A maker of close-coupled in-line water pumps needs a three-phase electric motor that carries the impeller and closes the open back of the pump's volute. Fitters slide on the seal and impeller, bolt the motor up with its shaft level, wire it, fill the pipes, let out the air and switch on. They carry a 5 mm square vent key. Some sites have 400 V and some 230 V, so the fitter must be able to change over. The motor runs for long spells in plant rooms, in air up to 40 °C, near dripping pipes. It is a middle-priced product: cost matters, but a leak or a seized bearing costs more.

| Target or limit | Value |
|---|---|
| Volume | 20,000 a year |
| Output | 1.1 kW continuous, 50 Hz |
| Speed at full load | at least 1,400 rpm |
| Current at 400 V | at most 2.8 A (existing starters) |
| Torque peaks to withstand | 20 N m |
| Impeller thrust | 500 N toward the pump |
| Bearing life | 20,000 h |
| Water pressure | 10 bar |
| Air vent | fully open within two turns |
| Length, shaft tip to rear | at most 420 mm |
| Room across the shaft | 250 x 250 mm |
| Mass | at most 20 kg |
| Protection | IP54; openings to moving parts under 12 mm |

The pump fixes these sizes:

| Interface | Size |
|---|---|
| Volute | eight M6 screws, evenly spaced on a 200 mm circle; 170 mm centring bore |
| Shaft end | 18 mm, 85 mm long with its M16 thread; tip 69.5 mm beyond the volute face |
| Impeller | 18 mm bore, 6 x 6 x 20 mm key, nut tightened to 20 N m |
| Shaft seal | EN 12756, 18 mm; seat bore 33 mm; working length 37.5 mm; made for about 100 N along the shaft |

# The design

**What the pump asks of the motor**

At 50 Hz, 1,400 rpm means four poles, whose field turns at 1,500 rpm. The running torque is 1,100 W / (2π x 1,400/60) = 7.5 N m, but I size every joint for the 20 N m peak. Water at 10 bar on the 170 mm spigot pushes with π x 85² x 1 MPa = 22.7 kN. Eight M6 screws share that at 2.8 kN each.

The first choice is how motor and pump meet. A standard motor could be bought and coupled to a stub shaft that carries the impeller, but gripping two shaft ends takes about 80 mm more. My motor is 372 mm long, so that arrangement would reach about 452 mm, over the limit. I put the impeller on the motor's shaft and make one iron casting serve as drive-end shield, open neck and pump cover. Separate pieces would add joints between the bearing's bore and the seal's seat, which must share an axis.

The cover's wall is about 7.6 mm. Treated as a flat disc clamped at 79 mm radius, it sees 0.75 x 1 MPa x (79/7.6)² = 81 MPa, against roughly 200 MPa tensile strength for ordinary grey iron. The hub and neck alter that, so it needs a pressure test. Grey iron is brittle and 2.5 times is too little margin, so before release the lantern must be cast in ductile iron of 400 MPa, at a higher price. The neck has two large side windows. Water that passes the pump's seal meets a rubber splash ring there and can escape before it reaches the bearing.

**Keeping the nut off the seal**

The nut at 20 N m clamps with about 20 / (0.2 x 0.016) = 6.3 kN, and the seal is made for about 100 N. The impeller needs a stop of its own. A shoulder is strongest, but impeller and seal both have 18 mm bores and the seal slides on from the impeller's end, so no shoulder can stand between them. I cut a 17 x 1.3 mm groove for a standard retaining ring, 37.5 mm from the floor of the seal's seat. The ring backs the impeller and sets the seal's length. I estimate its capacity at 7.9 kN, a thin margin. An oiled thread, at 0.15 instead of 0.2, would clamp with 8.3 kN, so before release the shaft must be hardened and tempered, and the nut must not go past 20 N m.

The shaft is 420 stainless because it stands in water. At 20 N m the 17 mm groove sees 16 x 20,000 / (π x 17³) = 21 MPa in torsion. The key pushes with 2.2 kN on about 14 x 3 mm of keyway side, or 53 MPa.

Two 6205 bearings carry it. The drive bearing is fixed and takes the thrust on the floor of its pocket. The rear one slides as the shaft warms, and a wave washer presses it with 125 N. That adds to the impeller's pull, so the drive bearing carries 625 N, an equivalent load of about 1,000 N. With a 14 kN rating, life is 14³ million turns, or about 33,000 h.

**Iron, copper and heat**

The stator has 24 slots, and each phase has four coils of 88 turns. The flux per pole is 230 / (4.44 x 50 x 352 x 0.966) = 3.05 mWb. In an 84.5 mm stack with 11.3 mm behind the slots, the yoke runs at 1.6 T. The 5 mm teeth average 1.2 T and peak near 1.9 T, so I can't make them narrower. Six studs and three brass links give star for 400 V and delta for 230 V.

The rotor has 22 closed slots, skewed by one slot, with the cage die-cast into them. The air gap is 0.3 mm. The shields centre on the housing with 0.04 mm of play on the diameter, and on each shield the bearing pocket and spigot are turned in one chucking.

I size the cooling for an input of about 1,450 W, so 350 W leaves as heat. The bare barrel has 0.064 m². At an assumed 40 W/m²K it would run 137 K above the air. Parallel fins bring the surface to about 0.16 m² and the rise to about 55 K, still to be tested. A straight-bladed fan works in both directions of rotation, and a drawn steel cover turns its air along the fins.

An extruded housing would have the fins, but not the terminal box. At 20,000 a year I die-cast barrel, fins and box together in A380. Each field of fins is parallel, so its own die slide can withdraw. The stator is 0.2 mm oversize and shrunk in. At 80 K the aluminium outgrows the steel by about 0.1 mm, and half the grip remains. An M5 set screw also keys the stack.

Four M5 tie rods clamp the housing between the shields, and pass between the fin fields. Screws into the housing's ends would need bosses, and eight threads where the rods need four in the lantern. At 2 kN a rod, friction at the joint holds 4 x 2,000 x 0.15 x 0.0715 = 86 N m.

**Making and building it**

The lantern is sand-cast, which suits its cored chamber and windows, then turned from both sides. Rear shield and lid are die-cast, laminations and links stamped, the fan moulded in polypropylene and the terminal board in bakelite. The vent is turned brass. Bearings, lip seals, retaining rings, screws, gland and wire are bought.

The stator is stacked, cleated, lined, wound and varnished, then shrunk into the warm housing. The rotor is cast, shrunk onto the shaft and fitted with bearings. The lantern receives its lip seal, the splash ring and then the rotor. The bearing's outer retaining ring hangs loose on the shaft until the bearing is home, and is set with bent pliers through the 12 mm between cage and hub. That is awkward, but it lets the thrust bearing go in from the motor side. Housing and rear shield follow, then tie rods, fan and cover, terminals, lid, vent and plate.

**Verdicts**

The 1.1 kW output in 40 °C air is to be tested: with the present cage's extra 90 W the housing would rise about 69 K, to 109 °C, and the winding must stay under class F's 155 °C. Speed is missed: a cage of pure aluminium would give about 1,390 rpm, but A380 conducts less than half as well, which could cost another 100 rpm and add some 90 W of heat. Current is missed too, at an estimated 2.9 A or more against 2.8 A. That slip is beyond the usual standard tolerance, and the starter's setting leaves no room. Before release the cage must be pure aluminium, and stack, bars and winding worked out again until both targets are met; a longer stack adds mass, with 2 kg left. Both supply voltages are met: star on 400 V and delta on 230 V each put 230 V on a phase.

The joints bear the 20 N m peaks on the sums above; the motor itself should pull out at about 17.6 N m, still to be tested. If the buyer wants it to drive through a peak, not just survive it, the new winding must also give 20 N m. The rotor's 0.09 mm shrink fit on 31 mm strains the sheets slightly past yield, yet holds far more than 20 N m: at 0.1 friction, 10 MPa of grip already gives 128 N m. The 500 N thrust is met by calculation, and so is the fatigue life, at about 33,000 h against 20,000 h. In a housing at 109 °C the grease may fail first: it must be a high-temperature grade, with its life worked out before release. The 10 bar is to be tested. The vent is met: one turn of the two allowed opens 1.9 mm² at its seat, against 1.8 mm² in its side hole, and the 5 mm key fits its screw.

Length is met at 372 mm of 420 mm. Room is met: the flange is 214 mm across, and the lid reaches 111.6 mm from the axis, which makes 219 mm that way, of 250 mm. Mass is met on an estimate of 18 kg. The pump's interface sizes are met as given, and the volume suits the tooling chosen, whose cost is still to be quoted. IP54 is to be tested; lip seals, gasket and gland close the openings. The grille's 8 mm holes meet the 12 mm limit. The ring gap at the cover's rim, fenced by fin ends and ears, still needs a test finger. So does the neck: its windows are far wider than 12 mm, and only the 10 mm gap between hub and pump cover keeps a finger off the shaft. A fingertip can enter 10 mm, so before release each window needs a guard, with holes like the grille's where leaks must get out.

Some weak spots remain. Copper fills only 38% of the lined slot and carries 7.3 A/mm²; 0.80 mm wire would fill 48% and run at 5.8. Efficiency is 76% at best, below the 84% of class IE3, which bars the motor where that class is compulsory. The new winding must take the thicker wire and help to reach 84%, unless the buyer, still to be asked, sells only elsewhere.

With the rating plate on top, the vent sits 32° from the highest point, which traps air 12 mm deep, and the neck's lower leg holds a puddle. Turning the motor by one flange hole, so that the box points down and sideways, brings the vent within 13° of the top and a window's edge to the bottom. I would make that the standard fitting position. It also turns the other window up toward dripping pipes, so that window's guard must be solid. None of the changes I call for here is in the model yet: it still has the grey iron lantern, a shaft with no hardening called for, bearings with no high-temperature grease called for, the A380 cage with the present stack, bars and winding, and windows without guards, and it still stands with the rating plate on top.

design.py (build123d, millimetres) builds the pieces and their assembly, and ends with product, the parts list, where each made piece names the folder of its shop programs. Its other words: bodies: what moves as one, the first standing still; joins: how the copies of a body hold; joints: a tree, each at 0 in the pose drawn; flexible: thin and springy; stops: copies that meet at the end of a range; cables: drawn only; order: each copy with the way it comes from, and how far; show: about six seconds of the product at work; stands: false if it is held, hung or bolted down; mounted: what a wall, door or bench holds; set: formed after fitting; comes_out: pulls right out; part_of: the larger machine; in_place: wound, tied or threaded where it sits; yearly: how many are made in a year; spec: the ratings, loads, sizes and flows of such a product. Part 1 of 2:

FILE: design.py
"""Three-phase cage motor for a close-coupled pump: frame 90S, four poles, 1.1 kW, 400 V, IP54.

Pieces on the shaft's axis are drawn with z along the shaft, from the joint of housing and lantern
toward the pump; +x points to the terminal box and +y to the rating plate.
"""
from math import cos, radians, sin, sqrt, tan

from build123d import *


# Housing
HOUSING_L, BARREL_R, COLLAR_R, COLLAR_L = 142, 71.5, 74.5, 5.5
FIN_R, FIN_T, FIN_PITCH, FINS, FIN_INSET, FIN_DRAFT = 85, 2, 12, 9, 4.5, 2.5
SHORT_FIN_Z = -102  # two fins end behind the box, and keep fingers from the fan
BOSS_Z, BOSS_D, BOSS_THREAD, BOSS_DEPTH = -122, 10.5, 6, 9
SPIGOT_R, SPIGOT_L, RECESS_L, SPIGOT_PLAY = 68.5, 4.5, 5, 0.04
CORED_R, CORED_WAIST_R, DIE_STOCK = 67.1, 65.6, 0.6  # the bore as cast, at its ends and in its middle
PLATE_Z, PLATE_L, PLATE_ARC, PLATE_T, PLATE_HOLE = -69, 65, 20, 0.5, 2.7
RIVET_SPAN, RIVET_D, RIVET_L = 59, 2.5, 6

# Terminal box, cast on the far side
BOX_Z, BOX_W, BOX_TOP, BOX_WALL, BOX_CORNER, BOX_DRAFT = -49, 92, 92, 3, 4, 1
LID_W, LID_CORNER, LID_SPAN, LID_T, LID_RISE, M4_CLEAR = 96, 6, 84, 3, 15, 4.5
GASKET_T, GASKET_WINDOW, LID_STOP_D, LID_STOP_H = 2, (84, 84, 16), 6, 1.6  # the lid sits on four stops and squeezes the gasket by 20%
BOARD_Z, BOARD_X, BOARD_L, BOARD_W, BOARD_H, BOARD_EAR, BOARD_SPAN = -54, 78, 74, 34, 10, 6, 62
STUD_PITCH, STUD_SEAT, NUT_H, LINK_T, LINK_W, LINK_HOLE, LUG_L, SPRING_T = 18, 7, 3.2, 0.8, 9, 4.4, 12, 0.5
LEAD_Z, LEAD_OPENING, LEAD_PITCH, GROMMET_X, GROMMET_T = -19, (32, 12, 4), 4.4, 68.5, 2
LOCK_X, LOCK_D, LOCK_L = 75, 5, 10  # a set screw under the board keys the stator, whose fit eases as the housing warms
EARTH_AT = (76, 28, -26)
GLAND_X, GLAND_Z, GLAND_D = 77, -31, 20  # M20 x 1.5 cable entry
LEAD_D, SUPPLY_D, CORE_D, SHEATH_IN, CRIMP_H = 2, 10, 2.6, 9, 1.7  # winding leads, supply cable 4G1.5 and its crimps

# Lantern
RING_R, RING_L, LUG_R, LUG_TIP, LUG_ROOT = 75, 28, 87, 15, 20
NECK_R, NECK_WALL, WINDOW_H = 70.5, 7.5, 96
DOME = [(20, 45), (80, 51), (88, 58)]
FLANGE_R, FLANGE_BACK, FLANGE_FACE = 107, 65, 77.5
BOLT_R, BOLTS, BOLT_HOLE, JACK_THREAD = 100, 8, 7, 6
PAD_ARC, PAD_H = 32, 3
PUMP_SPIGOT_R, PUMP_SPIGOT_END, CHAMBER_R = 85, 81.5, 79
SEAT_D, THROAT_D, SEAT_END, SEAT_HUB_R = 33, 27, 72, 23  # stationary seat of an 18 mm EN 12756 mechanical seal
HOLLOW_R, HUB_R, HUB_MOUTH, HUB_END, SHIELD_WALL = 63, 33, 1, 35, 7
VENT_ANGLE, VENT_TILT, VENT_R, VENT_Z, VENT_BOSS_W = 122, 40, 91, 57, 21

# Vent
VENT_AF, VENT_HEX_H, VENT_H, VENT_COLLAR_D, VENT_CUP_D, VENT_CUP_Z, VENT_SQUARE = 12.7, 7.5, 12, 12, 10.2, 8, 5
VENT_THREAD, VENT_PITCH, VENT_THREAD_L = 9.73, 0.907, 7  # G1/8 pipe thread
BLEED_THREAD, BLEED_PITCH, BLEED_BORE, BLEED_SEAT_D, BLEED_SEAT_Z, BLEED_HOLE_Z = 5, 0.5, 4.5, 2, -1.5, 1.4

# Tie rods, rear shield and fan cover
ROD_R, ROD_D, ROD_IN, ROD_END, ROD_THREAD_L = 80, 5, 11, -164, 27
EAR_FRONT, EAR_BACK, EAR_W, EAR_ROOT, SHIELD_T = -144, -155, 11, 16, 3.5
COVER_R, RIM_R, RIM_END, COVER_KNEE, COVER_BACK, COVER_BACK_R, COVER_T = 88.5, 91, -155, -200, -225, 77.5, 1
COVER_SCREW_Z = -149.5
GRILLE_R, GRILLE_HOLE, GRILLE_PITCH = 68, 8, 10.5

# Shielded bearings 6205, greased for life, lip seals 24 x 40 x 7 and retaining rings
BEARING_BORE, BEARING_D, BEARING_W, RING_SPLIT_D = 25, 52, 15, 33.6
FRONT_BEARING_Z, REAR_BEARING_Z, WAVE_ROOM = 6, -158, 2
SEAL_BORE, SEAL_D, SEAL_W, FRONT_SEAL_Z = 24, 40, 7, 25
REAR_FLOOR_Z = REAR_BEARING_Z - WAVE_ROOM
REAR_SEAL_Z, REAR_END = REAR_FLOOR_Z - SEAL_W, REAR_FLOOR_Z - SEAL_W - 2.5
BORE_GROOVE, JOURNAL_GROOVE, FAN_GROOVE = (55, 2.15), (23.9, 1.3), (19, 1.3)  # DIN 472 and DIN 471 grooves: diameter, width
SPLASH_Z, SPLASH_BORE, SPLASH_D, SPLASH_T = 40, 23, 36, 3

# Laminations and winding
SHEET_T, SHEETS, STACK_Z = 0.5, 169, -HOUSING_L / 2
STACK_L = SHEET_T * SHEETS
STACK_BACK, STACK_FRONT = STACK_Z - STACK_L / 2, STACK_Z + STACK_L / 2
STATOR_D, STATOR_TIGHT, STATOR_BORE, AIR_GAP = 135, 0.2, 80, 0.3  # a shrink fit that stays tight in the warm housing
SLOTS, TOOTH_W, SLOT_MOUTH, SLOT_TOP, SLOT_FLOOR, SLOT_CORNER = 24, 5, 2.5, 42, 56.3, 3.5
LINER_T, LINER_L, WEDGE_T, WEDGE_W = 0.35, STACK_L + 6, 0.5, 5.6
CLEATS, CLEAT_W, CLEAT_T, CLEAT_R, CLEAT_LEG, CLEAT_PLAY = 4, 8, 1, 66.2, 7, 0.1
BARS, BAR_OUTER, BAR_INNER = 22, (38.8, 5.2), (26, 1.8)  # ends of a rotor slot between parallel teeth: radius, width
SKEW = 360 / BARS
END_RING, END_RING_T, CAGE_BLADES, CAGE_BLADE_H = (23, 39.2), 6.5, 11, 11

# Shaft
SHAFT_D, SHOULDER_Z, THREAD_Z, TIP_Z, THREAD_D, THREAD_PITCH, RELIEF_D, RELIEF_L = 18, 62, 127, 147, 16, 2, 13, 4
KEY_W, KEY_DEPTH, KEY_END = 6, 3.5, 123  # keyway for a DIN 6885 A 6 x 6 key
KEY_L, ROTOR_SEAT_D, ROTOR_TIGHT, STOP_D, STOP_L, JOURNAL_TIGHT = 20, 31, 0.09, 34, 5, 0.012
# The pump's DIN 471 18 x 1.2 ring sets the EN 12756 seal to its length and backs the impeller, whose nut is tightened to 20 N m
IMPELLER_GROOVE, PUMP_SEAL_L = (17, 1.3), 37.5

# Fan
FAN_SEAT_D, FAN_FLAT, SHAFT_FLAT, FAN_Z, FAN_HUB_L, FAN_PLAY, SHAFT_BACK = 20, 8.5, 8.45, -173, 20, 0.2, -197
FAN_R, FAN_WALL, FAN_BLADES, FAN_BLADE_H = 76, 2.5, 9, 33


def outline(corners, plane=Plane.XY):
    """A face through corners (x, y) or (x, y, radius)."""
    with BuildSketch(plane) as sketch:
        Polygon(*[c[:2] for c in corners], align=None)
        for x, y, radius in (c for c in corners if len(c) == 3):
            fillet(sketch.vertices().sort_by_distance((x, y, 0))[0], radius)
    face = sketch.face() if plane == Plane.XY else sketch.sketch.face()
    return face if face.normal_at().dot(plane.z_dir) > 0 else -face


def section(*corners):
    """Half a section through the axis, with corners (r, z) or (r, z, radius)."""
    return outline(corners, Plane.XZ)


def mirrored(half):
    """The corners of an outline that is symmetric about the x axis."""
    return [(x, -y, *r) for x, y, *r in half] + half[::-1]


def polar(r, angle, z=0):
    return Vector(r * cos(radians(angle)), r * sin(radians(angle)), z)


def slope(angle):
    return tan(radians(angle))


def drilled(place, d, depth, thread=0, thread_depth=0):
    """The room of a hole that goes down from a place, with its drill point and its thread at the major diameter."""
    mouth = [(thread / 2, 0), (thread / 2, -thread_depth), (d / 2, -thread_depth)] if thread else [(d / 2, 0)]
    with BuildPart() as hole:
        revolve(section((0, 1), (mouth[0][0], 1), *mouth[1:], (d / 2, -depth), (0, -depth - d / 2 / slope(59))), Axis.Z)
    return place * hole.part


def core_pin(place, d, depth, draft=1):
    """A tapered pin that takes the metal out of a boss in the die."""
    with BuildPart() as pin:
        revolve(section((0, 0), (d / 2, 0), (d / 2 - depth * slope(draft), -depth, 0.5), (0, -depth)), Axis.Z)
    return place * pin.part


def facing(point, way):
    return Plane(point, z_dir=way).location


def on_box(x, y=0, z=BOX_Z):
    """A place in the terminal box, looking out of it."""
    return Plane((x, y, z), x_dir=(0, 1, 0), z_dir=(1, 0, 0)).location


ROD_ANGLES = [45 + 90 * k for k in range(4)]
ROD_PLACES = [Location(polar(ROD_R, a)) for a in ROD_ANGLES]
COVER_SCREW_PLACES = [facing(polar(RIM_R, a, COVER_SCREW_Z), polar(1, a)) for a in ROD_ANGLES]
RIVET_PLACES = [facing((0, FIN_R, PLATE_Z + side * RIVET_SPAN / 2), (0, 1, 0)) for side in (-1, 1)]
BOSS_PLACE = facing((-FIN_R, 0, BOSS_Z), (-1, 0, 0))
LID_HOLES = GridLocations(LID_SPAN, LID_SPAN, 2, 2).local_locations
BOARD_HOLES = GridLocations(BOARD_SPAN, 0, 2, 1).local_locations
STUDS = GridLocations(STUD_PITCH, STUD_PITCH, 3, 2).local_locations
BOARD_PLACE, EARTH_PLACE, LOCK_PLACE = on_box(BOARD_X, z=BOARD_Z), on_box(*EARTH_AT), on_box(LOCK_X, z=BOARD_Z)
LID_PLACE, LEAD_HOLES = on_box(BOX_TOP + LID_STOP_H), GridLocations(LEAD_PITCH, 0, len(STUDS), 1).local_locations
GLAND_PLACE = facing((GLAND_X, -BOX_W / 2 - (BOX_TOP - GLAND_X) * slope(BOX_DRAFT), GLAND_Z), polar(1, BOX_DRAFT - 90))
VENT_PLACE = Rot(Z=VENT_ANGLE) * Pos(VENT_R, 0, VENT_Z) * Rot(Y=90 + VENT_TILT)

# Holes as (place, drill, depth, thread, thread depth)
HOUSING_HOLES = [
    (BOSS_PLACE, 5, BOSS_DEPTH + 2, BOSS_THREAD, BOSS_DEPTH),
    *[(place, RIVET_D, RIVET_L + 1) for place in RIVET_PLACES],
    *[(LID_PLACE * hole, 3.3, 12, 4, 10) for hole in LID_HOLES],
    *[(BOARD_PLACE * hole, 3.3, 10, 4, 8) for hole in BOARD_HOLES],
    (EARTH_PLACE, 3.3, 9.5, 4, 8),
    (LOCK_PLACE, 4.2, LOCK_L + 1.5, LOCK_D, LOCK_L),
]
VENT_HOLES = [(VENT_PLACE, 8.8, VENT_THREAD_L + 4, VENT_THREAD, VENT_THREAD_L + 2), (VENT_PLACE, 4, 24)]
ROD_HOLES = [(place * Rot(X=180), 4.2, ROD_IN + 5, ROD_D, ROD_IN + 2) for place in ROD_PLACES]


def box_mouth():
    """The opening of the terminal box, which goes round the four screw bosses."""
    far, near = BOX_W / 2 - BOX_WALL, LID_SPAN / 2 - 4
    corner = [(far, near - 1.5, 2), (near, near, 2.5), (near - 1.5, far, 2)]
    turn = lambda x, y, k: turn(-y, x, k - 1) if k else (x, y)
    return outline([(*turn(x, y, k), r) for k in range(4) for x, y, r in corner])


def both_ends(half):
    """Corners (r, depth from the end face) at the front of the housing and again at its back."""
    return [(r, -depth, *f) for r, depth, *f in half] + [(r, depth - HOUSING_L, *f) for r, depth, *f in half[::-1]]


def bore_core():
    with BuildPart() as core:
        revolve(section((0, DIE_STOCK), (CORED_R, DIE_STOCK), (CORED_WAIST_R, STACK_Z), (CORED_R, -HOUSING_L - DIE_STOCK), (0, -HOUSING_L - DIE_STOCK)), Axis.Z)
    return core.part


def fin(y):
    tip, root = sqrt((FIN_R - FIN_T / 2) ** 2 - y * y) + FIN_T / 2, sqrt(BARREL_R**2 - y * y) - 3
    return Pos(0, y) * outline(mirrored([(root, FIN_T / 2 + (tip - root) * slope(FIN_DRAFT)), (tip, FIN_T / 2, 0.9)]))


def fin_section():
    """The barrel with four fields of parallel fins, less the two whose place the box takes."""
    fins = [Rot(Z=side) * fin(FIN_PITCH * k) for side in range(0, 360, 90) for k in range(-(FINS // 2), FINS // 2 + 1) if side or abs(k) < FINS // 2]
    with BuildSketch() as barrel:
        Circle(BARREL_R)
        add(fins)
        fillet([v for v in barrel.vertices() if abs(Vector(v).length - BARREL_R) < 0.01], 1)
    return barrel.face()


def housing_casting():
    """The finned barrel with its box and bosses, as it leaves the die."""
    with BuildPart() as room:
        extrude(on_box(BOX_TOP) * box_mouth(), BOX_TOP - BARREL_R / 2, dir=(-1, 0, 0), taper=1.3 * BOX_DRAFT)
        Cylinder(BARREL_R, 2 * HOUSING_L, mode=Mode.SUBTRACT)
    with BuildPart() as bosses:
        for place, d in [(BOSS_PLACE, BOSS_D), (EARTH_PLACE, 8), (LOCK_PLACE, 2 * LOCK_D), *[(BOARD_PLACE * hole, 8) for hole in BOARD_HOLES], *[(p * Pos(Z=-0.1), 6) for p in RIVET_PLACES]]:
            with BuildSketch(Plane(place)):
                Circle(d / 2)
            extrude(amount=-17, taper=-FIN_DRAFT)
        with BuildSketch(Plane(on_box(BOX_TOP - 1, BOX_WALL - BOX_W / 2 + 0.5, GLAND_Z))):  # the wall is thicker for the gland's thread
            RectangleRounded(3.5, GLAND_D + 5, 1.5)
        extrude(amount=BARREL_R / 2 - BOX_TOP, taper=-1.3 * BOX_DRAFT)
        with BuildSketch(Plane(LID_PLACE)):
            with Locations(*LID_HOLES):
                Circle(LID_STOP_D / 2)
        extrude(amount=-LID_STOP_H, taper=-3.5)
    with BuildPart() as short_fins:
        extrude([fin(side * (FINS // 2) * FIN_PITCH) for side in (-1, 1)], -HOUSING_L)
        split(bisect_by=Plane((BARREL_R, 0, SHORT_FIN_Z), z_dir=(slope(FIN_DRAFT), 0, 1)), keep=Keep.BOTTOM)
    pins = [core_pin(place, d - 0.3, min(depth - 1, 2.5 * d)) for place, d, depth, *thread in HOUSING_HOLES if thread]
    with BuildPart() as housing:
        extrude(fin_section(), -HOUSING_L)
        add(short_fins.part)
        revolve(section(*both_ends([(0, FIN_INSET - 5), (FIN_R + 0.3, FIN_INSET, 3)])), Axis.Z, mode=Mode.INTERSECT)
        revolve(section(*both_ends([(0, -DIE_STOCK), (COLLAR_R, -DIE_STOCK), (COLLAR_R, COLLAR_L, 1), (BARREL_R - 1, COLLAR_L + 2.5)])), Axis.Z)
        with BuildSketch(Plane(on_box(BOX_TOP))):
            RectangleRounded(BOX_W, BOX_W, BOX_CORNER)
        extrude(amount=BARREL_R / 2 - BOX_TOP, taper=-BOX_DRAFT)
        add(room.part, mode=Mode.SUBTRACT)
        add(bosses.part)
        with BuildSketch(Plane(on_box(BARREL_R + 1, z=LEAD_Z))):
            RectangleRounded(*LEAD_OPENING)
        extrude(amount=-12, taper=5, mode=Mode.SUBTRACT)
        add([bore_core(), *pins], mode=Mode.SUBTRACT)
    return housing.part


RECESS = [(SPIGOT_R + 0.5, 0), (SPIGOT_R, 0.5), (SPIGOT_R, RECESS_L)]  # (r, depth from the end face)
STATOR_SEAT = [(STATOR_D / 2 + 0.4, -RECESS_L), (STATOR_D / 2, -RECESS_L - 1.5), (STATOR_D / 2, STACK_BACK)]


def make_housing():
    ends = both_ends([(0, -1), (FIN_R, -1), (FIN_R, 0), *RECESS, (CORED_WAIST_R - 1, RECESS_L)])
    with BuildPart() as housing:
        add(housing_casting())
        revolve([section(*ends), section((0, -RECESS_L), *STATOR_SEAT, (0, STACK_BACK))], Axis.Z, mode=Mode.SUBTRACT)
        add([drilled(*hole) for hole in HOUSING_HOLES] + [drilled(GLAND_PLACE, GLAND_D, 8)], mode=Mode.SUBTRACT)
    return housing.part


def lantern_ring():
    """The outline of the lantern's ring with its four lugs, at the joint."""
    with BuildSketch() as ring:
        Circle(RING_R)
        with PolarLocations(0, len(ROD_ANGLES), ROD_ANGLES[0]):
            add(outline(mirrored([(RING_R - 2, LUG_ROOT / 2), (LUG_R, LUG_TIP / 2, 2)])))
        fillet([v for v in ring.vertices() if abs(Vector(v).length - RING_R) < 0.01 and abs(v.Y) > 1], 5)
    return ring.face()


def spigot(joint, way):
    """The corners of a shield's spigot, from its end to the joint face."""
    r, end = SPIGOT_R - SPIGOT_PLAY / 2, joint + way * SPIGOT_L
    return [(r - 0.5, end), (r, end - way * 0.5), (r, joint)]


# Turned faces of the lantern, as (r, z)
PUMP_FACE = [(PUMP_SPIGOT_R - 1, PUMP_SPIGOT_END), (PUMP_SPIGOT_R, PUMP_SPIGOT_END - 1), (PUMP_SPIGOT_R, FLANGE_FACE), (FLANGE_R - 0.5, FLANGE_FACE),
             (FLANGE_R, FLANGE_FACE - 0.5), (FLANGE_R, FLANGE_BACK + 1)]
SEAT_BORE = [(SEAT_D / 2 + 0.7, SEAT_END), (SEAT_D / 2, SEAT_END - 2), (SEAT_D / 2, SHOULDER_Z), (THROAT_D / 2, SHOULDER_Z)]
FRONT_POCKET = [(BEARING_D / 2 + 0.5, HUB_MOUTH), (BEARING_D / 2, HUB_MOUTH + 0.5), (BEARING_D / 2, FRONT_BEARING_Z + BEARING_W),
                (SEAL_D / 2 + 2, FRONT_BEARING_Z + BEARING_W), (SEAL_D / 2 + 2, FRONT_SEAL_Z - 2), (SEAL_D / 2, FRONT_SEAL_Z),
                (SEAL_D / 2, FRONT_SEAL_Z + SEAL_W), (THROAT_D / 2, FRONT_SEAL_Z + SEAL_W)]


def groove(d, width, z, to_d):
    return section((d / 2, z), (to_d / 2, z), (to_d / 2, z + width), (d / 2, z + width))


def vent_boss():
    """A ramp from the neck to the flange, square to the vent."""
    ramp = lambda s: (VENT_R + s * sin(radians(VENT_TILT)), VENT_Z + s * cos(radians(VENT_TILT)))
    with BuildPart() as boss:
        extrude(section((NECK_R - 5, 44), (*ramp(-11), 3), ramp(14), (CHAMBER_R + 2, ramp(14)[1]), (CHAMBER_R + 2, 55), (NECK_R - 5, 54)), VENT_BOSS_W / 2, both=True)
        fillet([e for e in boss.edges() if abs(e.center().Y) > 1 and e.center().X > NECK_R and e.center().Z < 60 and e.center().X > e.center().Z + 20], 2)
    return Rot(Z=VENT_ANGLE) * boss.part

def lantern_body():
    """Drive-end shield, open neck and pump cover in one casting, before drilling."""
    floor, (crease_r, crease_z), (dome_r, dome_z) = RING_L - SHIELD_WALL, *DOME[1:]
    with BuildPart() as lantern:
        extrude(lantern_ring(), RING_L, taper=-1)
        fillet(lantern.edges().group_by(Axis.Z)[-1], 1.2)
        revolve(section((0, -SPIGOT_L), *spigot(0, -1), (SPIGOT_R, RING_L), (31, RING_L, 3), (27, HUB_END, 2), (0, HUB_END)), Axis.Z)
        revolve(section((0, -SPIGOT_L), (HOLLOW_R, -SPIGOT_L), (HOLLOW_R - 1, floor, 5), (HUB_R + 1, floor, 4), (HUB_R, HUB_MOUTH), (0, HUB_MOUTH)), Axis.Z, mode=Mode.SUBTRACT)
        revolve(section((0, DOME[0][1]), DOME[0], (crease_r, crease_z, 2), (dome_r, dome_z, 4), (dome_r + 1, FLANGE_BACK, 1), (FLANGE_R - 1, FLANGE_BACK), *PUMP_FACE[::-1],
                        (CHAMBER_R, PUMP_SPIGOT_END), (CHAMBER_R - 1, crease_z + 7.5, 6), (SEAT_HUB_R + 1, DOME[0][1] + 8, 4), (SEAT_HUB_R, SEAT_END), (0, SEAT_END)), Axis.Z)
        with BuildSketch(Plane.XY.offset(RING_L)) as neck:
            Circle(NECK_R)
            Circle(NECK_R - NECK_WALL, mode=Mode.SUBTRACT)
            Rectangle(2 * NECK_R, WINDOW_H, mode=Mode.SUBTRACT)
            fillet(neck.vertices(), 1.5)
        extrude(amount=crease_z - RING_L + 2)
        fillet([e for e in lantern.edges(Select.NEW) if e.center().Z > RING_L - 0.1], 3)
        fillet([e for e in lantern.edges() if abs(e.center().Z - RING_L) < 0.01 and NECK_R - NECK_WALL - 1 < Vector(e.center().X, e.center().Y).length < NECK_R + 1], 2)
        pad = section((crease_r - 1, crease_z + 2), (crease_r + PAD_H, crease_z - 0.2, 1), (dome_r + PAD_H - 0.5, dome_z - 0.5, 1), (dome_r + PAD_H, FLANGE_BACK + 1), (crease_r, FLANGE_BACK))
        for side in (90, 270):
            revolve(Rot(Z=side - PAD_ARC / 2) * pad, Axis.Z, PAD_ARC)
        add(vent_boss())
        revolve(section((0, HUB_MOUTH), *FRONT_POCKET, *SEAT_BORE[::-1], (0, SEAT_END)), Axis.Z, mode=Mode.SUBTRACT)
        revolve(groove(*BORE_GROOVE, FRONT_BEARING_Z - BORE_GROOVE[1], SEAL_D), Axis.Z, mode=Mode.SUBTRACT)
    return lantern.part


def make_lantern():
    with BuildPart() as lantern:
        add(lantern_body())
        with Locations((0, 0, FLANGE_FACE)):
            with PolarLocations(BOLT_R, BOLTS, 180 / BOLTS):
                Hole(BOLT_HOLE / 2, FLANGE_FACE - FLANGE_BACK)
            with PolarLocations(BOLT_R, 2, 90):  # threads for jacking screws
                Hole(JACK_THREAD / 2, FLANGE_FACE - FLANGE_BACK)
        for hole in ROD_HOLES + VENT_HOLES:
            add(drilled(*hole), mode=Mode.SUBTRACT)
    return lantern.part


# Turned faces of the rear shield, as (r, z); the bearing slides in its pocket
POCKET_R, CUP_R = BEARING_D / 2 + 0.01, SPIGOT_R - 3
REAR_FACE = [*spigot(-HOUSING_L, 1), (COLLAR_R, -HOUSING_L), (COLLAR_R, EAR_FRONT)]
REAR_POCKET = [(POCKET_R + 0.5, -HOUSING_L), (POCKET_R, -HOUSING_L - 0.5), (POCKET_R, REAR_FLOOR_Z), (SEAL_D / 2 + 0.5, REAR_FLOOR_Z),
               (SEAL_D / 2, REAR_FLOOR_Z - 1), (SEAL_D / 2, REAR_SEAL_Z), (THROAT_D / 2, REAR_SEAL_Z)]


def rear_shield_body():
    """A ribbed cup with four ears, before drilling."""
    joint, back = -HOUSING_L, REAR_FLOOR_Z - SHIELD_T
    with BuildPart() as shield:
        revolve(section((THROAT_D / 2 + 0.2, REAR_END), (SEAL_D / 2 + 3.2, REAR_END, 1), (SEAL_D / 2 + 3.5, back, 2), (CUP_R + 2.5, back, 5),
                        (CUP_R + 3.2, joint - 5, 1.5), (COLLAR_R - 0.2, joint - 5, 1), *REAR_FACE[::-1], (CUP_R, joint + SPIGOT_L), (CUP_R - 1, REAR_FLOOR_Z, 2),
                        (POCKET_R + 4.3, REAR_FLOOR_Z, 2), (POCKET_R + 3.5, joint), *REAR_POCKET), Axis.Z)
        with BuildSketch(Plane.XY.offset(EAR_FRONT)) as ears:
            with PolarLocations(0, len(ROD_ANGLES), ROD_ANGLES[0]):
                add(outline(mirrored([(CUP_R + 0.5, EAR_ROOT / 2), (COLLAR_R, EAR_ROOT / 2, 3), (ROD_R, EAR_W / 2, 3), (RIM_R, EAR_W / 2)])))
            Circle(RIM_R - COVER_T, mode=Mode.INTERSECT)
            fillet([v for v in ears.vertices() if Vector(v.X, v.Y).length > COVER_R], 1.5)
        extrude(amount=EAR_BACK - EAR_FRONT, taper=1.5)
        add([core_pin(facing(polar(CUP_R + 6.5, a, EAR_BACK), (0, 0, -1)), 6, 8, 3.5) for a in ROD_ANGLES], mode=Mode.SUBTRACT)
        with BuildSketch(Plane.XY.offset(REAR_FLOOR_Z)):
            with PolarLocations((POCKET_R + CUP_R + 3) / 2, 8):
                Rectangle(CUP_R - POCKET_R - 1, 3)
        extrude(amount=8, taper=3.5)
    return shield.part


def make_rear_shield():
    with BuildPart() as shield:
        add(rear_shield_body())
        with Locations(*[place * Pos(Z=EAR_FRONT) for place in ROD_PLACES]):
            Hole(ROD_D / 2 + 0.25, EAR_FRONT - EAR_BACK)
        with Locations(*COVER_SCREW_PLACES):
            Hole(2, RIM_R - ROD_R)
    return shield.part


def cover_form():
    """The outside of the fan cover as a solid."""
    with BuildPart() as form:
        revolve(section((0, COVER_BACK), (COVER_BACK_R, COVER_BACK, 5), (COVER_R, COVER_KNEE, 12), (COVER_R, RIM_END - 4.5, 3),
                        (RIM_R, RIM_END - 1, 4), (RIM_R, EAR_FRONT), (0, EAR_FRONT)), Axis.Z)
    return form.part


GRILLE = [p.position for p in GridLocations(GRILLE_PITCH, GRILLE_PITCH, 12, 12).local_locations
          if Vector(abs(p.position.X) + GRILLE_HOLE / 2, abs(p.position.Y) + GRILLE_HOLE / 2).length < GRILLE_R]


def make_fan_cover():
    with BuildPart() as cover:
        add(cover_form())
        offset(amount=-COVER_T, openings=cover.faces().sort_by(Axis.Z)[-1])
        with BuildSketch(Plane.XY.offset(COVER_BACK)):
            with Locations(*GRILLE):
                RectangleRounded(GRILLE_HOLE, GRILLE_HOLE, 1)
        extrude(amount=COVER_T, mode=Mode.SUBTRACT)
        with Locations(*COVER_SCREW_PLACES):
            Hole(M4_CLEAR / 2, 2 * COVER_T)
    return cover.part


def make_fan():
    """A back disc with straight blades, on a hub with a flat. It looks along +z from the shaft's shoulder."""
    hub_r = FAN_SEAT_D / 2 + 2.8
    with BuildPart() as fan:
        with PolarLocations(0, FAN_BLADES):
            with BuildPart(mode=Mode.PRIVATE) as blade:
                extrude(outline(mirrored([(hub_r - 2, FAN_WALL / 2 - 0.1), (FAN_R, FAN_WALL / 2 - 0.1)])), FAN_BLADE_H, taper=0.6)
            add(blade.part)
        revolve(section((0, 0), (FAN_R - 1, 0), (FAN_R - 1.5, FAN_BLADE_H - 8, 4), (FAN_R - 7, FAN_BLADE_H, 4), (40, FAN_BLADE_H, 8), (hub_r + 6, FAN_HUB_L - 2),
                        (0, FAN_HUB_L - 2)), Axis.Z, mode=Mode.INTERSECT)
        revolve(section((0, 0), (FAN_R, 0), (FAN_R, FAN_WALL), (hub_r, FAN_WALL, 1), (hub_r - 0.25, FAN_HUB_L), (0, FAN_HUB_L)), Axis.Z)
        with BuildSketch():
            Circle(FAN_SEAT_D / 2)
            with Locations((-FAN_FLAT, 0)):
                Rectangle(FAN_SEAT_D, FAN_SEAT_D, align=(Align.MAX, Align.CENTER), mode=Mode.SUBTRACT)
        extrude(amount=FAN_HUB_L, taper=-0.55, mode=Mode.SUBTRACT)
    return fan.part


JOURNAL_D = BEARING_BORE + JOURNAL_TIGHT
FAN_GROOVE_Z, JOURNAL_GROOVE_Z, IMPELLER_GROOVE_Z = FAN_Z - FAN_HUB_L - FAN_PLAY, FRONT_BEARING_Z + BEARING_W, SHOULDER_Z + PUMP_SEAL_L
# Steps of the shaft from each end inward, as (diameter, where it starts, chamfer)
FRONT_STEPS = [(THREAD_D, TIP_Z, 1.5), (SHAFT_D, THREAD_Z, 0.5), (SEAL_BORE, SHOULDER_Z, 1), (JOURNAL_D, FRONT_SEAL_Z - 0.5, 0.4),
               (ROTOR_SEAT_D + 1, FRONT_BEARING_Z, 0.5), (STOP_D, STACK_FRONT + STOP_L, 0.5)]
REAR_STEPS = [(FAN_SEAT_D - 0.04, SHAFT_BACK, 1), (SEAL_BORE, FAN_Z, 0.5), (JOURNAL_D, REAR_BEARING_Z - 1, 0.4),
              (ROTOR_SEAT_D - 0.2, REAR_BEARING_Z + BEARING_W, 0.3), (ROTOR_SEAT_D + ROTOR_TIGHT, STACK_BACK - 3, 0.14), (STOP_D, STACK_FRONT, 0.3)]
RELIEF = [(THREAD_D / 2, THREAD_Z + RELIEF_L + (THREAD_D - RELIEF_D) / 2), (RELIEF_D / 2, THREAD_Z + RELIEF_L), (RELIEF_D / 2, THREAD_Z)]


def stepped(steps, way):
    """The corners (r, z) of a row of chamfered steps."""
    corners, r = [], 0
    for d, z, chamfer in steps:
        corners += [(r, z)] * (d / 2 - chamfer - r > 0.01) + [(d / 2 - chamfer, z), (d / 2, z + way * chamfer)]
        r = d / 2
    return corners


def make_shaft():
    with BuildPart() as shaft:
        revolve(section(*stepped(REAR_STEPS, 1), *stepped(FRONT_STEPS, -1)[::-1]), Axis.Z)
        revolve(section(*RELIEF, (THREAD_D / 2, THREAD_Z)), Axis.Z, mode=Mode.SUBTRACT)
        for (d, width), z in ((IMPELLER_GROOVE, IMPELLER_GROOVE_Z), (JOURNAL_GROOVE, JOURNAL_GROOVE_Z), (FAN_GROOVE, FAN_GROOVE_Z - FAN_GROOVE[1])):
            revolve(groove(d, width, z, STOP_D), Axis.Z, mode=Mode.SUBTRACT)
        with BuildSketch(Plane.YZ.offset(KEY_DEPTH - SHAFT_D / 2)):
            with Locations((0, KEY_END - KEY_L / 2)):
                SlotOverall(KEY_L, KEY_W, rotation=90)
        extrude(amount=-KEY_DEPTH, mode=Mode.SUBTRACT)
        with Locations((-SHAFT_FLAT, 0, FAN_Z)):
            Box(FAN_SEAT_D, FAN_SEAT_D, FAN_Z - SHAFT_BACK, align=(Align.MAX, Align.CENTER, Align.MAX), mode=Mode.SUBTRACT)
    return shaft.part


def slot_side(x, inset=0):
    """A point on the side of a stator slot, whose teeth are parallel."""
    return x, x * slope(180 / SLOTS) - (TOOTH_W / 2 + inset) / cos(radians(180 / SLOTS))


def slot_room(inset):
    return mirrored([slot_side(SLOT_TOP + WEDGE_T, inset), (*slot_side(SLOT_FLOOR - inset, inset), SLOT_CORNER - inset)])


STATOR_SLOT = mirrored([(STATOR_BORE / 2 - 1, SLOT_MOUTH / 2), (SLOT_TOP - 1.2, SLOT_MOUTH / 2), (*slot_side(SLOT_TOP), 0.4), (*slot_side(SLOT_FLOOR), SLOT_CORNER)])
LINER = slot_room(0) + slot_room(LINER_T)[::-1]
CLEAT_NOTCH = mirrored([(CLEAT_R - 1.5 * CLEAT_T, CLEAT_W / 2, 0.4), (STATOR_D / 2 + 1, CLEAT_W / 2)])
LOCK_NOTCH = mirrored([(LOCK_X - LOCK_L, LOCK_D / 2 + 0.15, 0.4), (STATOR_D / 2 + 1, LOCK_D / 2 + 0.15)])
ROTOR_SLOT = mirrored([(BAR_INNER[0], BAR_INNER[1] / 2, 0.7), (BAR_OUTER[0], BAR_OUTER[1] / 2, 2)])


def make_stator_lamination():
    with BuildPart() as sheet:
        with BuildSketch():
            Circle((STATOR_D + STATOR_TIGHT) / 2)
            Circle(STATOR_BORE / 2, mode=Mode.SUBTRACT)
            with PolarLocations(0, SLOTS, 180 / SLOTS):
                add(outline(STATOR_SLOT), mode=Mode.SUBTRACT)
            with PolarLocations(0, CLEATS, 180 / CLEATS):
                add(outline(CLEAT_NOTCH), mode=Mode.SUBTRACT)
            add(outline(LOCK_NOTCH), mode=Mode.SUBTRACT)
        extrude(amount=SHEET_T)
    return sheet.part


def make_cleat():
    """A strip whose bent ends hold the stator's stack together."""
    inner, end = CLEAT_R - CLEAT_T, STACK_L / 2
    half = [(CLEAT_R - CLEAT_LEG, end), (CLEAT_R - CLEAT_LEG, end + CLEAT_T), (CLEAT_R, end + CLEAT_T, 1.5 * CLEAT_T)]
    with BuildPart() as cleat:
        extrude(section(*mirrored([(inner, end, CLEAT_T / 2), *half])), (CLEAT_W - CLEAT_PLAY) / 2, both=True)
    return cleat.part


def make_slot_liner():
    with BuildPart() as liner:
        extrude(outline(LINER), LINER_L / 2, both=True)
    return liner.part


def make_slot_wedge():
    with BuildPart() as wedge:
        with Locations((SLOT_TOP + WEDGE_T / 2, 0)):
            Box(WEDGE_T, WEDGE_W, LINER_L)
    return wedge.part


def make_phase_winding():
    """Two groups of two concentric coils, 88 turns each, in series. The ends of one group are bent outward, under those of the other."""
    pitch, core = 360 / SLOTS, STACK_L / 2

    def ends(r0, r1, z0, z1, radius, first, last):
        for side in (-1, 1):
            bundle = section(*[(r, side * (core + z), radius) for r, z in ((r0, z0), (r1, z0), (r1, z1), (r0, z1))])
            revolve(Rot(Z=first * pitch - 5.5) * bundle, Axis.Z, (last - first) * pitch + 11)

    with BuildPart() as phase:
        for first, reach in ((0, 8), (SLOTS // 2, 19)):
            for slot in (0, 1, 6, 7):
                extrude(Rot(Z=(first + slot) * pitch) * outline(slot_room(LINER_T)), core + reach, both=True)
        ends(42, 61, 4, 12, 3, 0, 1)
        ends(42, 61, 4, 12, 3, 6, 7)
        ends(56.7, 64, 4.5, 20.3, 3, -0.02, 7.02)
        ends(42, 56.3, 13, 25, 5, 12, 19)
        link = Edge.make_spline([polar(r, slot * pitch, -core - z) for r, slot, z in ((60, 6, 16), (60, 7, 22), (59, 8, 23), (59, 10, 23), (58.5, 12, 23), (51, 13, 20))])
        sweep(Plane(link @ 0, z_dir=link % 0) * Face(Wire.make_circle(0.8)), link)
    return phase.part


def make_rotor_lamination():
    with BuildPart() as sheet:
        with BuildSketch():
            Circle(STATOR_BORE / 2 - AIR_GAP)
            Circle(ROTOR_SEAT_D / 2, mode=Mode.SUBTRACT)
            with PolarLocations(0, BARS):
                add(outline(ROTOR_SLOT), mode=Mode.SUBTRACT)
        extrude(amount=SHEET_T)
    return sheet.part


def end_ring():
    """A short-circuit ring with its blades, standing on z = 0."""
    inner, outer = END_RING
    with BuildPart() as ring:
        revolve(section((inner, 0), (outer, 0), (outer, 3), (outer - 0.2, END_RING_T, 1), (inner + 0.5, END_RING_T, 1)), Axis.Z)
        with BuildSketch(Plane.XY.offset(END_RING_T)):
            with PolarLocations((inner + outer) / 2, CAGE_BLADES):
                RectangleRounded(12, 3.5, 1.2)
        extrude(amount=CAGE_BLADE_H, taper=3)
    return ring.part


def cage_bar():
    return Solid.extrude_linear_with_rotation(outline(ROTOR_SLOT), (0, 0, 0), (0, 0, STACK_L), SKEW)


def make_cage():
    """Bars, skewed by one slot, and both end rings, cast into the stack. The stack starts at z = 0."""
    with BuildPart() as cage:
        add(end_ring().rotate(Axis.X, 180))
        with PolarLocations(0, BARS):
            add(cage_bar())
        with Locations((0, 0, STACK_L)):
            add(end_ring())
    return cage.part


def make_ring(bore, d, width):
    """Washers, the splash ring and other plain rings."""
    with BuildPart() as ring:
        with BuildSketch():
            Circle(d / 2)
            Circle(bore / 2, mode=Mode.SUBTRACT)
        extrude(amount=width)
    return ring.part


def make_splash_ring():
    return make_ring(SPLASH_BORE, SPLASH_D, SPLASH_T)


def make_tie_rod():
    with BuildPart() as rod:
        with Locations((0, 0, ROD_END)):
            Cylinder(ROD_D / 2, ROD_IN - ROD_END, align=(Align.CENTER, Align.CENTER, Align.MIN))
        chamfer(rod.edges().filter_by(GeomType.CIRCLE), 0.5)
    return rod.part


def make_rating_plate():
    """A strip curved to the tips of the fins; its crest lies along y, with the underside at z = 0."""
    with BuildPart() as plate:
        strip = outline([(0, -PLATE_L / 2), (PLATE_T, -PLATE_L / 2), (PLATE_T, PLATE_L / 2), (0, PLATE_L / 2)], Plane.ZY)
        roll = Axis((0, 0, -FIN_R), (0, 1, 0))
        revolve(strip.rotate(roll, -PLATE_ARC / 2), roll, PLATE_ARC)
        with GridLocations(0, RIVET_SPAN, 1, 2):
            Hole(PLATE_HOLE / 2)
    return plate.part


# Turned faces of the vent, as (r, z); the screw's cone closes the edge of the seat
VENT_NECK_D, VENT_NECK_L, HEAD_Z, HEAD_D = VENT_THREAD - 1.3, 1.5, VENT_CUP_Z + 1, 6.6
NEEDLE_R, NEEDLE_NECK_D, NEEDLE_NECK_L, NEEDLE_THREAD_Z, BLEED_THREAD_END, BLEED_HOLE_D = 1.6, BLEED_THREAD - 0.7, 1.1, 2.9, 2.2, 1.5
VENT_STEM = [(VENT_NECK_D / 2, -VENT_THREAD_L), (VENT_THREAD / 2, 0.65 - VENT_THREAD_L), (VENT_THREAD / 2, 0)]
VENT_COLLAR = [(VENT_COLLAR_D / 2 - 0.2, VENT_H), (VENT_COLLAR_D / 2, VENT_H - 0.2), (VENT_COLLAR_D / 2, VENT_HEX_H), (VENT_COLLAR_D / 2 + 2, VENT_HEX_H - 1)]
NEEDLE = [(BLEED_SEAT_D / 2 - 0.5, BLEED_SEAT_Z - 0.5), (NEEDLE_R, BLEED_SEAT_Z + NEEDLE_R - BLEED_SEAT_D / 2), (NEEDLE_R, NEEDLE_THREAD_Z - 0.9),
          (BLEED_THREAD / 2, NEEDLE_THREAD_Z), (BLEED_THREAD / 2, HEAD_Z), (HEAD_D / 2, HEAD_Z), (HEAD_D / 2, VENT_H)]
BLEED_PLACE = facing((0, -VENT_AF / 2, BLEED_HOLE_Z), (0, -1, 0))

def make_vent_body():
    seat_rise = (BLEED_BORE - BLEED_SEAT_D) / 2 / slope(59)
    with BuildPart() as body:
        revolve(section((0, -VENT_THREAD_L), *VENT_STEM, (VENT_COLLAR[-1][0], 0), *VENT_COLLAR[::-1], (0, VENT_H)), Axis.Z)
        revolve(groove(VENT_NECK_D, VENT_NECK_L, -VENT_NECK_L, VENT_AF), Axis.Z, mode=Mode.SUBTRACT)
        with BuildSketch():
            RegularPolygon(VENT_AF / 2, 6, major_radius=False)
        extrude(amount=VENT_H, both=True, mode=Mode.INTERSECT)
        revolve(section((0, VENT_H), (VENT_CUP_D / 2, VENT_H), (VENT_CUP_D / 2, VENT_CUP_Z), (BLEED_THREAD / 2, VENT_CUP_Z), (BLEED_THREAD / 2, BLEED_THREAD_END),
                        (BLEED_BORE / 2, BLEED_THREAD_END), (BLEED_BORE / 2, BLEED_SEAT_Z + seat_rise), (BLEED_SEAT_D / 2, BLEED_SEAT_Z),
                        (BLEED_SEAT_D / 2, -VENT_THREAD_L), (0, -VENT_THREAD_L)), Axis.Z, mode=Mode.SUBTRACT)
        with Locations(BLEED_PLACE):
            Hole(BLEED_HOLE_D / 2, VENT_AF / 2)
    return body.part


def make_vent_screw():
    with BuildPart() as screw:
        revolve(section((0, NEEDLE[0][1]), *NEEDLE, (0, VENT_H)), Axis.Z)
        revolve(groove(NEEDLE_NECK_D, NEEDLE_NECK_L, HEAD_Z - NEEDLE_NECK_L, VENT_AF), Axis.Z, mode=Mode.SUBTRACT)
        with BuildSketch(Plane.XY.offset(HEAD_Z)):
            Circle(VENT_SQUARE)
            Rectangle(VENT_SQUARE, VENT_SQUARE, mode=Mode.SUBTRACT)
        extrude(amount=VENT_H, mode=Mode.SUBTRACT)
    return screw.part


def lid_hollow():
    with BuildPart() as hollow:
        with BuildSketch():
            RectangleRounded(LID_SPAN - 6.5, LID_SPAN - 6.5, 13)
        extrude(amount=LID_T + LID_RISE - 2.5, taper=5)
        fillet(hollow.edges().group_by(Axis.Z)[-1], 1.5)
    return hollow.part


def make_lid():
    with BuildPart() as lid:
        with BuildSketch():
            RectangleRounded(LID_W, LID_W, LID_CORNER)
        extrude(amount=LID_T, taper=1.5)
        with BuildSketch(Plane.XY.offset(LID_T)):
            RectangleRounded(LID_SPAN - 2, LID_SPAN - 2, 15)
        extrude(amount=LID_RISE, taper=5)
        fillet(lid.faces().filter_by(Plane.XY).sort_by(Axis.Z)[1].inner_wires()[0].edges(), 1.5)
        fillet(lid.edges().group_by(Axis.Z)[-1], 3.5)
        add(lid_hollow(), mode=Mode.SUBTRACT)
        with BuildSketch():
            with Locations(*LID_HOLES):
                Circle(M4_CLEAR / 2)
        extrude(amount=LID_T, taper=-3, mode=Mode.SUBTRACT)
    return lid.part


def make_lid_gasket():
    with BuildPart() as gasket:
        with BuildSketch():
            RectangleRounded(LID_W, LID_W, LID_CORNER)
            RectangleRounded(*GASKET_WINDOW, mode=Mode.SUBTRACT)
            with Locations(*LID_HOLES):
                Circle(LID_STOP_D / 2, mode=Mode.SUBTRACT)
        extrude(amount=GASKET_T)
    return gasket.part


def make_lead_grommet():
    """Wedged into the tapered opening, it keeps the leads off its edges."""
    with BuildPart() as grommet:
        with BuildSketch():
            RectangleRounded(*LEAD_OPENING)
            with Locations(*LEAD_HOLES):
                Circle(LEAD_D / 2, mode=Mode.SUBTRACT)
        extrude(amount=GROMMET_T)
    return grommet.part


def make_terminal_board():
    """Hexagon pockets underneath keep the studs from turning."""
    with BuildPart() as board:
        with BuildSketch():
            RectangleRounded(BOARD_L, 14, 5)
        extrude(amount=BOARD_EAR, taper=1.5)
        with BuildSketch():
            RectangleRounded(2 * STUD_PITCH + BOARD_W - STUD_PITCH, BOARD_W, 4)
        extrude(amount=BOARD_H, taper=1.5)
        with BuildSketch():
            with Locations(*STUDS):
                RegularPolygon(3.7, 6, major_radius=False)
        extrude(amount=STUD_SEAT, taper=1, mode=Mode.SUBTRACT)
        with BuildSketch():
            with Locations(*STUDS):
                Circle(2)
            with Locations(*BOARD_HOLES):
                Circle(M4_CLEAR / 2)
        extrude(amount=BOARD_H, taper=-1, mode=Mode.SUBTRACT)
    return board.part


def make_link():
    with BuildPart() as link:
        with BuildSketch():
            SlotCenterToCenter(STUD_PITCH, LINK_W)
            with GridLocations(STUD_PITCH, 0, 2, 1):
                Circle(LINK_HOLE / 2, mode=Mode.SUBTRACT)
        extrude(amount=LINK_T)
    return link.part


# Bought parts


def make_screw(d, length, head_d, head_h):
    """ISO 7045 pan head screw with its cross recess."""
    with BuildPart() as screw:
        revolve(section((0, -length), (d / 2 - 0.4, -length), (d / 2, 0.4 - length), (d / 2, 0), (head_d / 2, 0), (head_d / 2, head_h, 0.6 * head_h), (0, head_h)), Axis.Z)
        for turn in (0, 90):
            extrude(Rot(Z=turn) * section((-0.55 * d, head_h), (0.55 * d, head_h), (0.15 * d, 0.8), (-0.15 * d, 0.8)), 0.12 * d, both=True, mode=Mode.SUBTRACT)
    return screw.part


def make_set_screw():
    """ISO 4026, with its hexagon socket."""
    with BuildPart() as screw:
        Cylinder(LOCK_D / 2, LOCK_L, align=(Align.CENTER, Align.CENTER, Align.MAX))
        chamfer(screw.edges().sort_by(Axis.Z)[0], 0.6)
        with BuildSketch():
            RegularPolygon(LOCK_D / 4, 6, major_radius=False)
        extrude(amount=-3, mode=Mode.SUBTRACT)
    return screw.part


def make_nut(d, flats, height):
    with BuildPart() as nut:
        with BuildSketch():
            RegularPolygon(flats / 2, 6, major_radius=False)
            Circle(d / 2, mode=Mode.SUBTRACT)
        extrude(amount=height)
    return nut.part


def make_lock_nut():
    """ISO 7040 M5, with the collar that holds its nylon ring."""
    with BuildPart() as nut:
        add(make_nut(ROD_D, 8, 4.7))
        add(make_ring(ROD_D, 7.2, 6.2))
    return nut.part


def make_stud():
    """ISO 4017 M4 x 16."""
    with BuildPart() as stud:
        with BuildSketch():
            RegularPolygon(3.5, 6, major_radius=False)
        extrude(amount=2.8)
        Cylinder(2, 16, align=(Align.CENTER, Align.CENTER, Align.MAX))
    return stud.part


def make_rivet():
    with BuildPart() as rivet:
        revolve(section((0, -RIVET_L), (RIVET_D / 2 + 0.03, -RIVET_L), (RIVET_D / 2 + 0.03, 0), (2.3, 0), (2.3, 1.8, 1.7), (0, 1.8)), Axis.Z)
    return rivet.part


def make_bearing_ring(seat_d, split_d):
    """One ring of a 6205."""
    seat, split, middle = seat_d / 2, split_d / 2, BEARING_W / 2
    with BuildPart() as ring:
        revolve(section((seat, 0, 1), (split, 0), (split, middle - 2), (split + 1, middle), (split, middle + 2), (split, BEARING_W), (seat, BEARING_W, 1)), Axis.Z)
    return ring.part


def make_retaining_ring(bore, d, thickness, lug_r):
    with BuildPart() as ring:
        with BuildSketch():
            Circle(d / 2)
            Circle(bore / 2, mode=Mode.SUBTRACT)
            eyes = [(lug_r, side * 4) for side in (-1, 1)]
            with Locations(*eyes):
                Circle(2.2)
                Circle(1, mode=Mode.SUBTRACT)
            Rectangle(d, 3, align=(Align.MIN, Align.CENTER), mode=Mode.SUBTRACT)
        extrude(amount=thickness)
    return ring.part


def make_wave_washer():
    """Four waves, 3 high when free, press the bearing with 125 N; they are drawn 0.2 into it."""
    rise = (WAVE_ROOM + 0.2 - 0.5) / 2
    edges = [Edge.make_spline([polar(r, a, rise * (1 + cos(radians(4 * a)))) for a in range(0, 360, 15)], periodic=True) for r in (21.5, 25.5)]
    return Solid.extrude(Face.make_surface_from_curves(*edges), (0, 0, 0.5))


def make_lip_seal():
    """Its back lies on z = 0; the lip is drawn 0.2 into the shaft."""
    bore, rim = SEAL_BORE / 2, SEAL_D / 2 + 0.1
    with BuildPart() as seal:
        revolve(section((bore + 0.6, 0), (rim, 0, 0.6), (rim, SEAL_W), (rim - 1.8, SEAL_W), (rim - 1.8, 1.8), (bore + 2, 1.8), (bore + 2, 6), (bore + 0.6, 6),
                        (bore - 0.2, 5), (bore + 0.6, 3)), Axis.Z)
    return seal.part


def make_lug():
    with BuildPart() as lug:
        with BuildSketch():
            Circle(4)
            Rectangle(3.6, LUG_L - 2, align=(Align.CENTER, Align.MIN))
            Circle(2.15, mode=Mode.SUBTRACT)
        extrude(amount=LINK_T)
        with Locations((0, LUG_L - 2.5, CRIMP_H)):
            Cylinder(1.9, 5, rotation=(90, 0, 0))
    return lug.part


def make_gland():
    """M20 x 1.5; its cap nut closes the seal on the cable."""
    with BuildPart() as gland:
        revolve(section((6.5, -8), (GLAND_D / 2, -8), (GLAND_D / 2, 9), (11.5, 9), (11.5, 27, 5), (SUPPLY_D / 2, 27), (SUPPLY_D / 2, 14), (6.5, 14)), Axis.Z)
        for z, height in ((0, 5), (9, 10)):
            with BuildSketch(Plane.XY.offset(z)):
                RegularPolygon(12, 6, major_radius=False, rotation=30)
                Circle(8, mode=Mode.SUBTRACT)
            extrude(amount=height)
    return gland.part


# Where the pieces stand
MOTOR = Plane((0, 0, FLANGE_R), x_dir=(0, 1, 0), z_dir=(1, 0, 0)).location
FLIP = Rot(X=180)
SLOT_PLACES = [Pos(Z=STACK_Z) * Rot(Z=360 / SLOTS * (k - 3.5)) for k in range(SLOTS)]


def at(z):
    return MOTOR * Pos(Z=z)


def on_stud(k, layer):
    """On a stud above its first nut. Odd studs are W1, V1 and U1; even ones V2, U2 and W2, which the links join in star."""
    return BOARD_PLACE * STUDS[k] * Pos(Z=BOARD_H + NUT_H + layer * LINK_T)


LINKS = [(0, 1), (2, 2), (0, 3)]  # first stud, layer; the third link is carried for the delta connection
TERMINAL_WASHERS = [(4, 1), (0, 2), (1, 2), (3, 2), (5, 2), (4, 3)]
LUG_PLACES = [*[on_stud(k, 0) * Rot(Z=180 * (k % 2 == 0)) for k in range(6)],  # winding
              *[on_stud(k, 1) * Rot(Z=45) for k in (1, 3, 5)], EARTH_PLACE * Rot(Z=30)]  # supply and earth
NUT_SEATS = [on_stud(k, 3 if k % 2 else 4) for k in range(6)]
BOARD_SEATS = [BOARD_PLACE * hole * Pos(Z=BOARD_EAR) for hole in BOARD_HOLES]
LID_SEATS = [LID_PLACE * hole * Pos(Z=LID_T) for hole in LID_HOLES]
EARTH_SEAT, ON_SPRING = EARTH_PLACE * Pos(Z=2 * LINK_T), Pos(Z=SPRING_T)

if __name__ == "__main__":
    stator_sheet, rotor_sheet, cleat, liner, wedge, phase = (make_stator_lamination(), make_rotor_lamination(), make_cleat(), make_slot_liner(),
                                                             make_slot_wedge(), make_phase_winding())
    inner_ring, outer_ring = make_bearing_ring(BEARING_BORE, RING_SPLIT_D), make_bearing_ring(BEARING_D, RING_SPLIT_D + 0.1)
    rod, rod_nut, rod_washer, seal, rivet = make_tie_rod(), make_lock_nut(), make_ring(5.3, 10, 1), make_lip_seal(), make_rivet()
    short_screw, long_screw, stud, nut, washer = make_screw(4, 8, 8, 3.1), make_screw(4, 12, 8, 3.1), make_stud(), make_nut(4, 7, NUT_H), make_ring(4.3, 9, LINK_T)
    link, lug, spring = make_link(), make_lug(), make_ring(4.3, 9, SPRING_T)
    assembly = Compound(children=[
        MOTOR * make_lantern(),  # Lantern-1
        MOTOR * make_housing(),  # Housing-1
        MOTOR * make_rear_shield(),  # Rear shield-1
        MOTOR * make_fan_cover(),  # Fan cover-1
        *[MOTOR * place * short_screw for place in COVER_SCREW_PLACES],  # Cover screw
        *[MOTOR * place * rod for place in ROD_PLACES],  # Tie rod
        *[at(EAR_BACK) * place * FLIP * rod_washer for place in ROD_PLACES],  # Rod washer
        *[at(EAR_BACK - 1) * place * FLIP * rod_nut for place in ROD_PLACES],  # Rod nut
        *[at(STACK_BACK + k * SHEET_T) * stator_sheet for k in range(SHEETS)],  # Stator lamination
        *[at(STACK_Z) * Rot(Z=(k + 0.5) * 360 / CLEATS) * cleat for k in range(CLEATS)],  # Cleat
        *[MOTOR * place * liner for place in SLOT_PLACES],  # Slot liner
        *[MOTOR * place * wedge for place in SLOT_PLACES],  # Slot wedge
        *[MOTOR * place * phase for place in SLOT_PLACES[::SLOTS // 3]],  # Phase winding
        MOTOR * LOCK_PLACE * make_set_screw(),  # Stator screw-1
        MOTOR * on_box(GROMMET_X, z=LEAD_Z) * make_lead_grommet(),  # Lead grommet-1
        MOTOR * make_shaft(),  # Shaft-1
        *[at(STACK_BACK + k * SHEET_T) * Rot(Z=SKEW * (k + 0.5) / SHEETS) * rotor_sheet for k in range(SHEETS)],  # Rotor lamination
        at(STACK_BACK) * make_cage(),  # Cage-1
        *[at(z) * inner_ring for z in (FRONT_BEARING_Z, REAR_BEARING_Z)],  # Bearing inner ring
        *[at(z) * outer_ring for z in (FRONT_BEARING_Z, REAR_BEARING_Z)],  # Bearing outer ring
        at(FRONT_BEARING_Z - 2) * make_retaining_ring(46, BORE_GROOVE[0], 2, 22),  # Bore circlip-1
        at(JOURNAL_GROOVE_Z) * make_retaining_ring(JOURNAL_GROOVE[0], 29.5, 1.2, 14),  # Journal circlip-1
        at(FAN_GROOVE_Z - 1.2) * make_retaining_ring(FAN_GROOVE[0], 24, 1.2, 11.3),  # Fan circlip-1
        at(REAR_FLOOR_Z) * make_wave_washer(),  # Wave washer-1
        *[place * seal for place in (at(FRONT_SEAL_Z + SEAL_W) * FLIP, at(REAR_SEAL_Z))],  # Lip seal
        at(SPLASH_Z) * make_splash_ring(),  # Splash ring-1
        at(FAN_Z) * FLIP * make_fan(),  # Fan-1
        MOTOR * VENT_PLACE * make_vent_body(),  # Vent body-1
        MOTOR * VENT_PLACE * make_vent_screw(),  # Vent screw-1
        at(PLATE_Z) * Pos(Y=FIN_R) * Rot(X=-90) * make_rating_plate(),  # Rating plate-1
        *[MOTOR * place * Pos(Z=PLATE_T) * rivet for place in RIVET_PLACES],  # Plate rivet
        MOTOR * BOARD_PLACE * make_terminal_board(),  # Terminal board-1
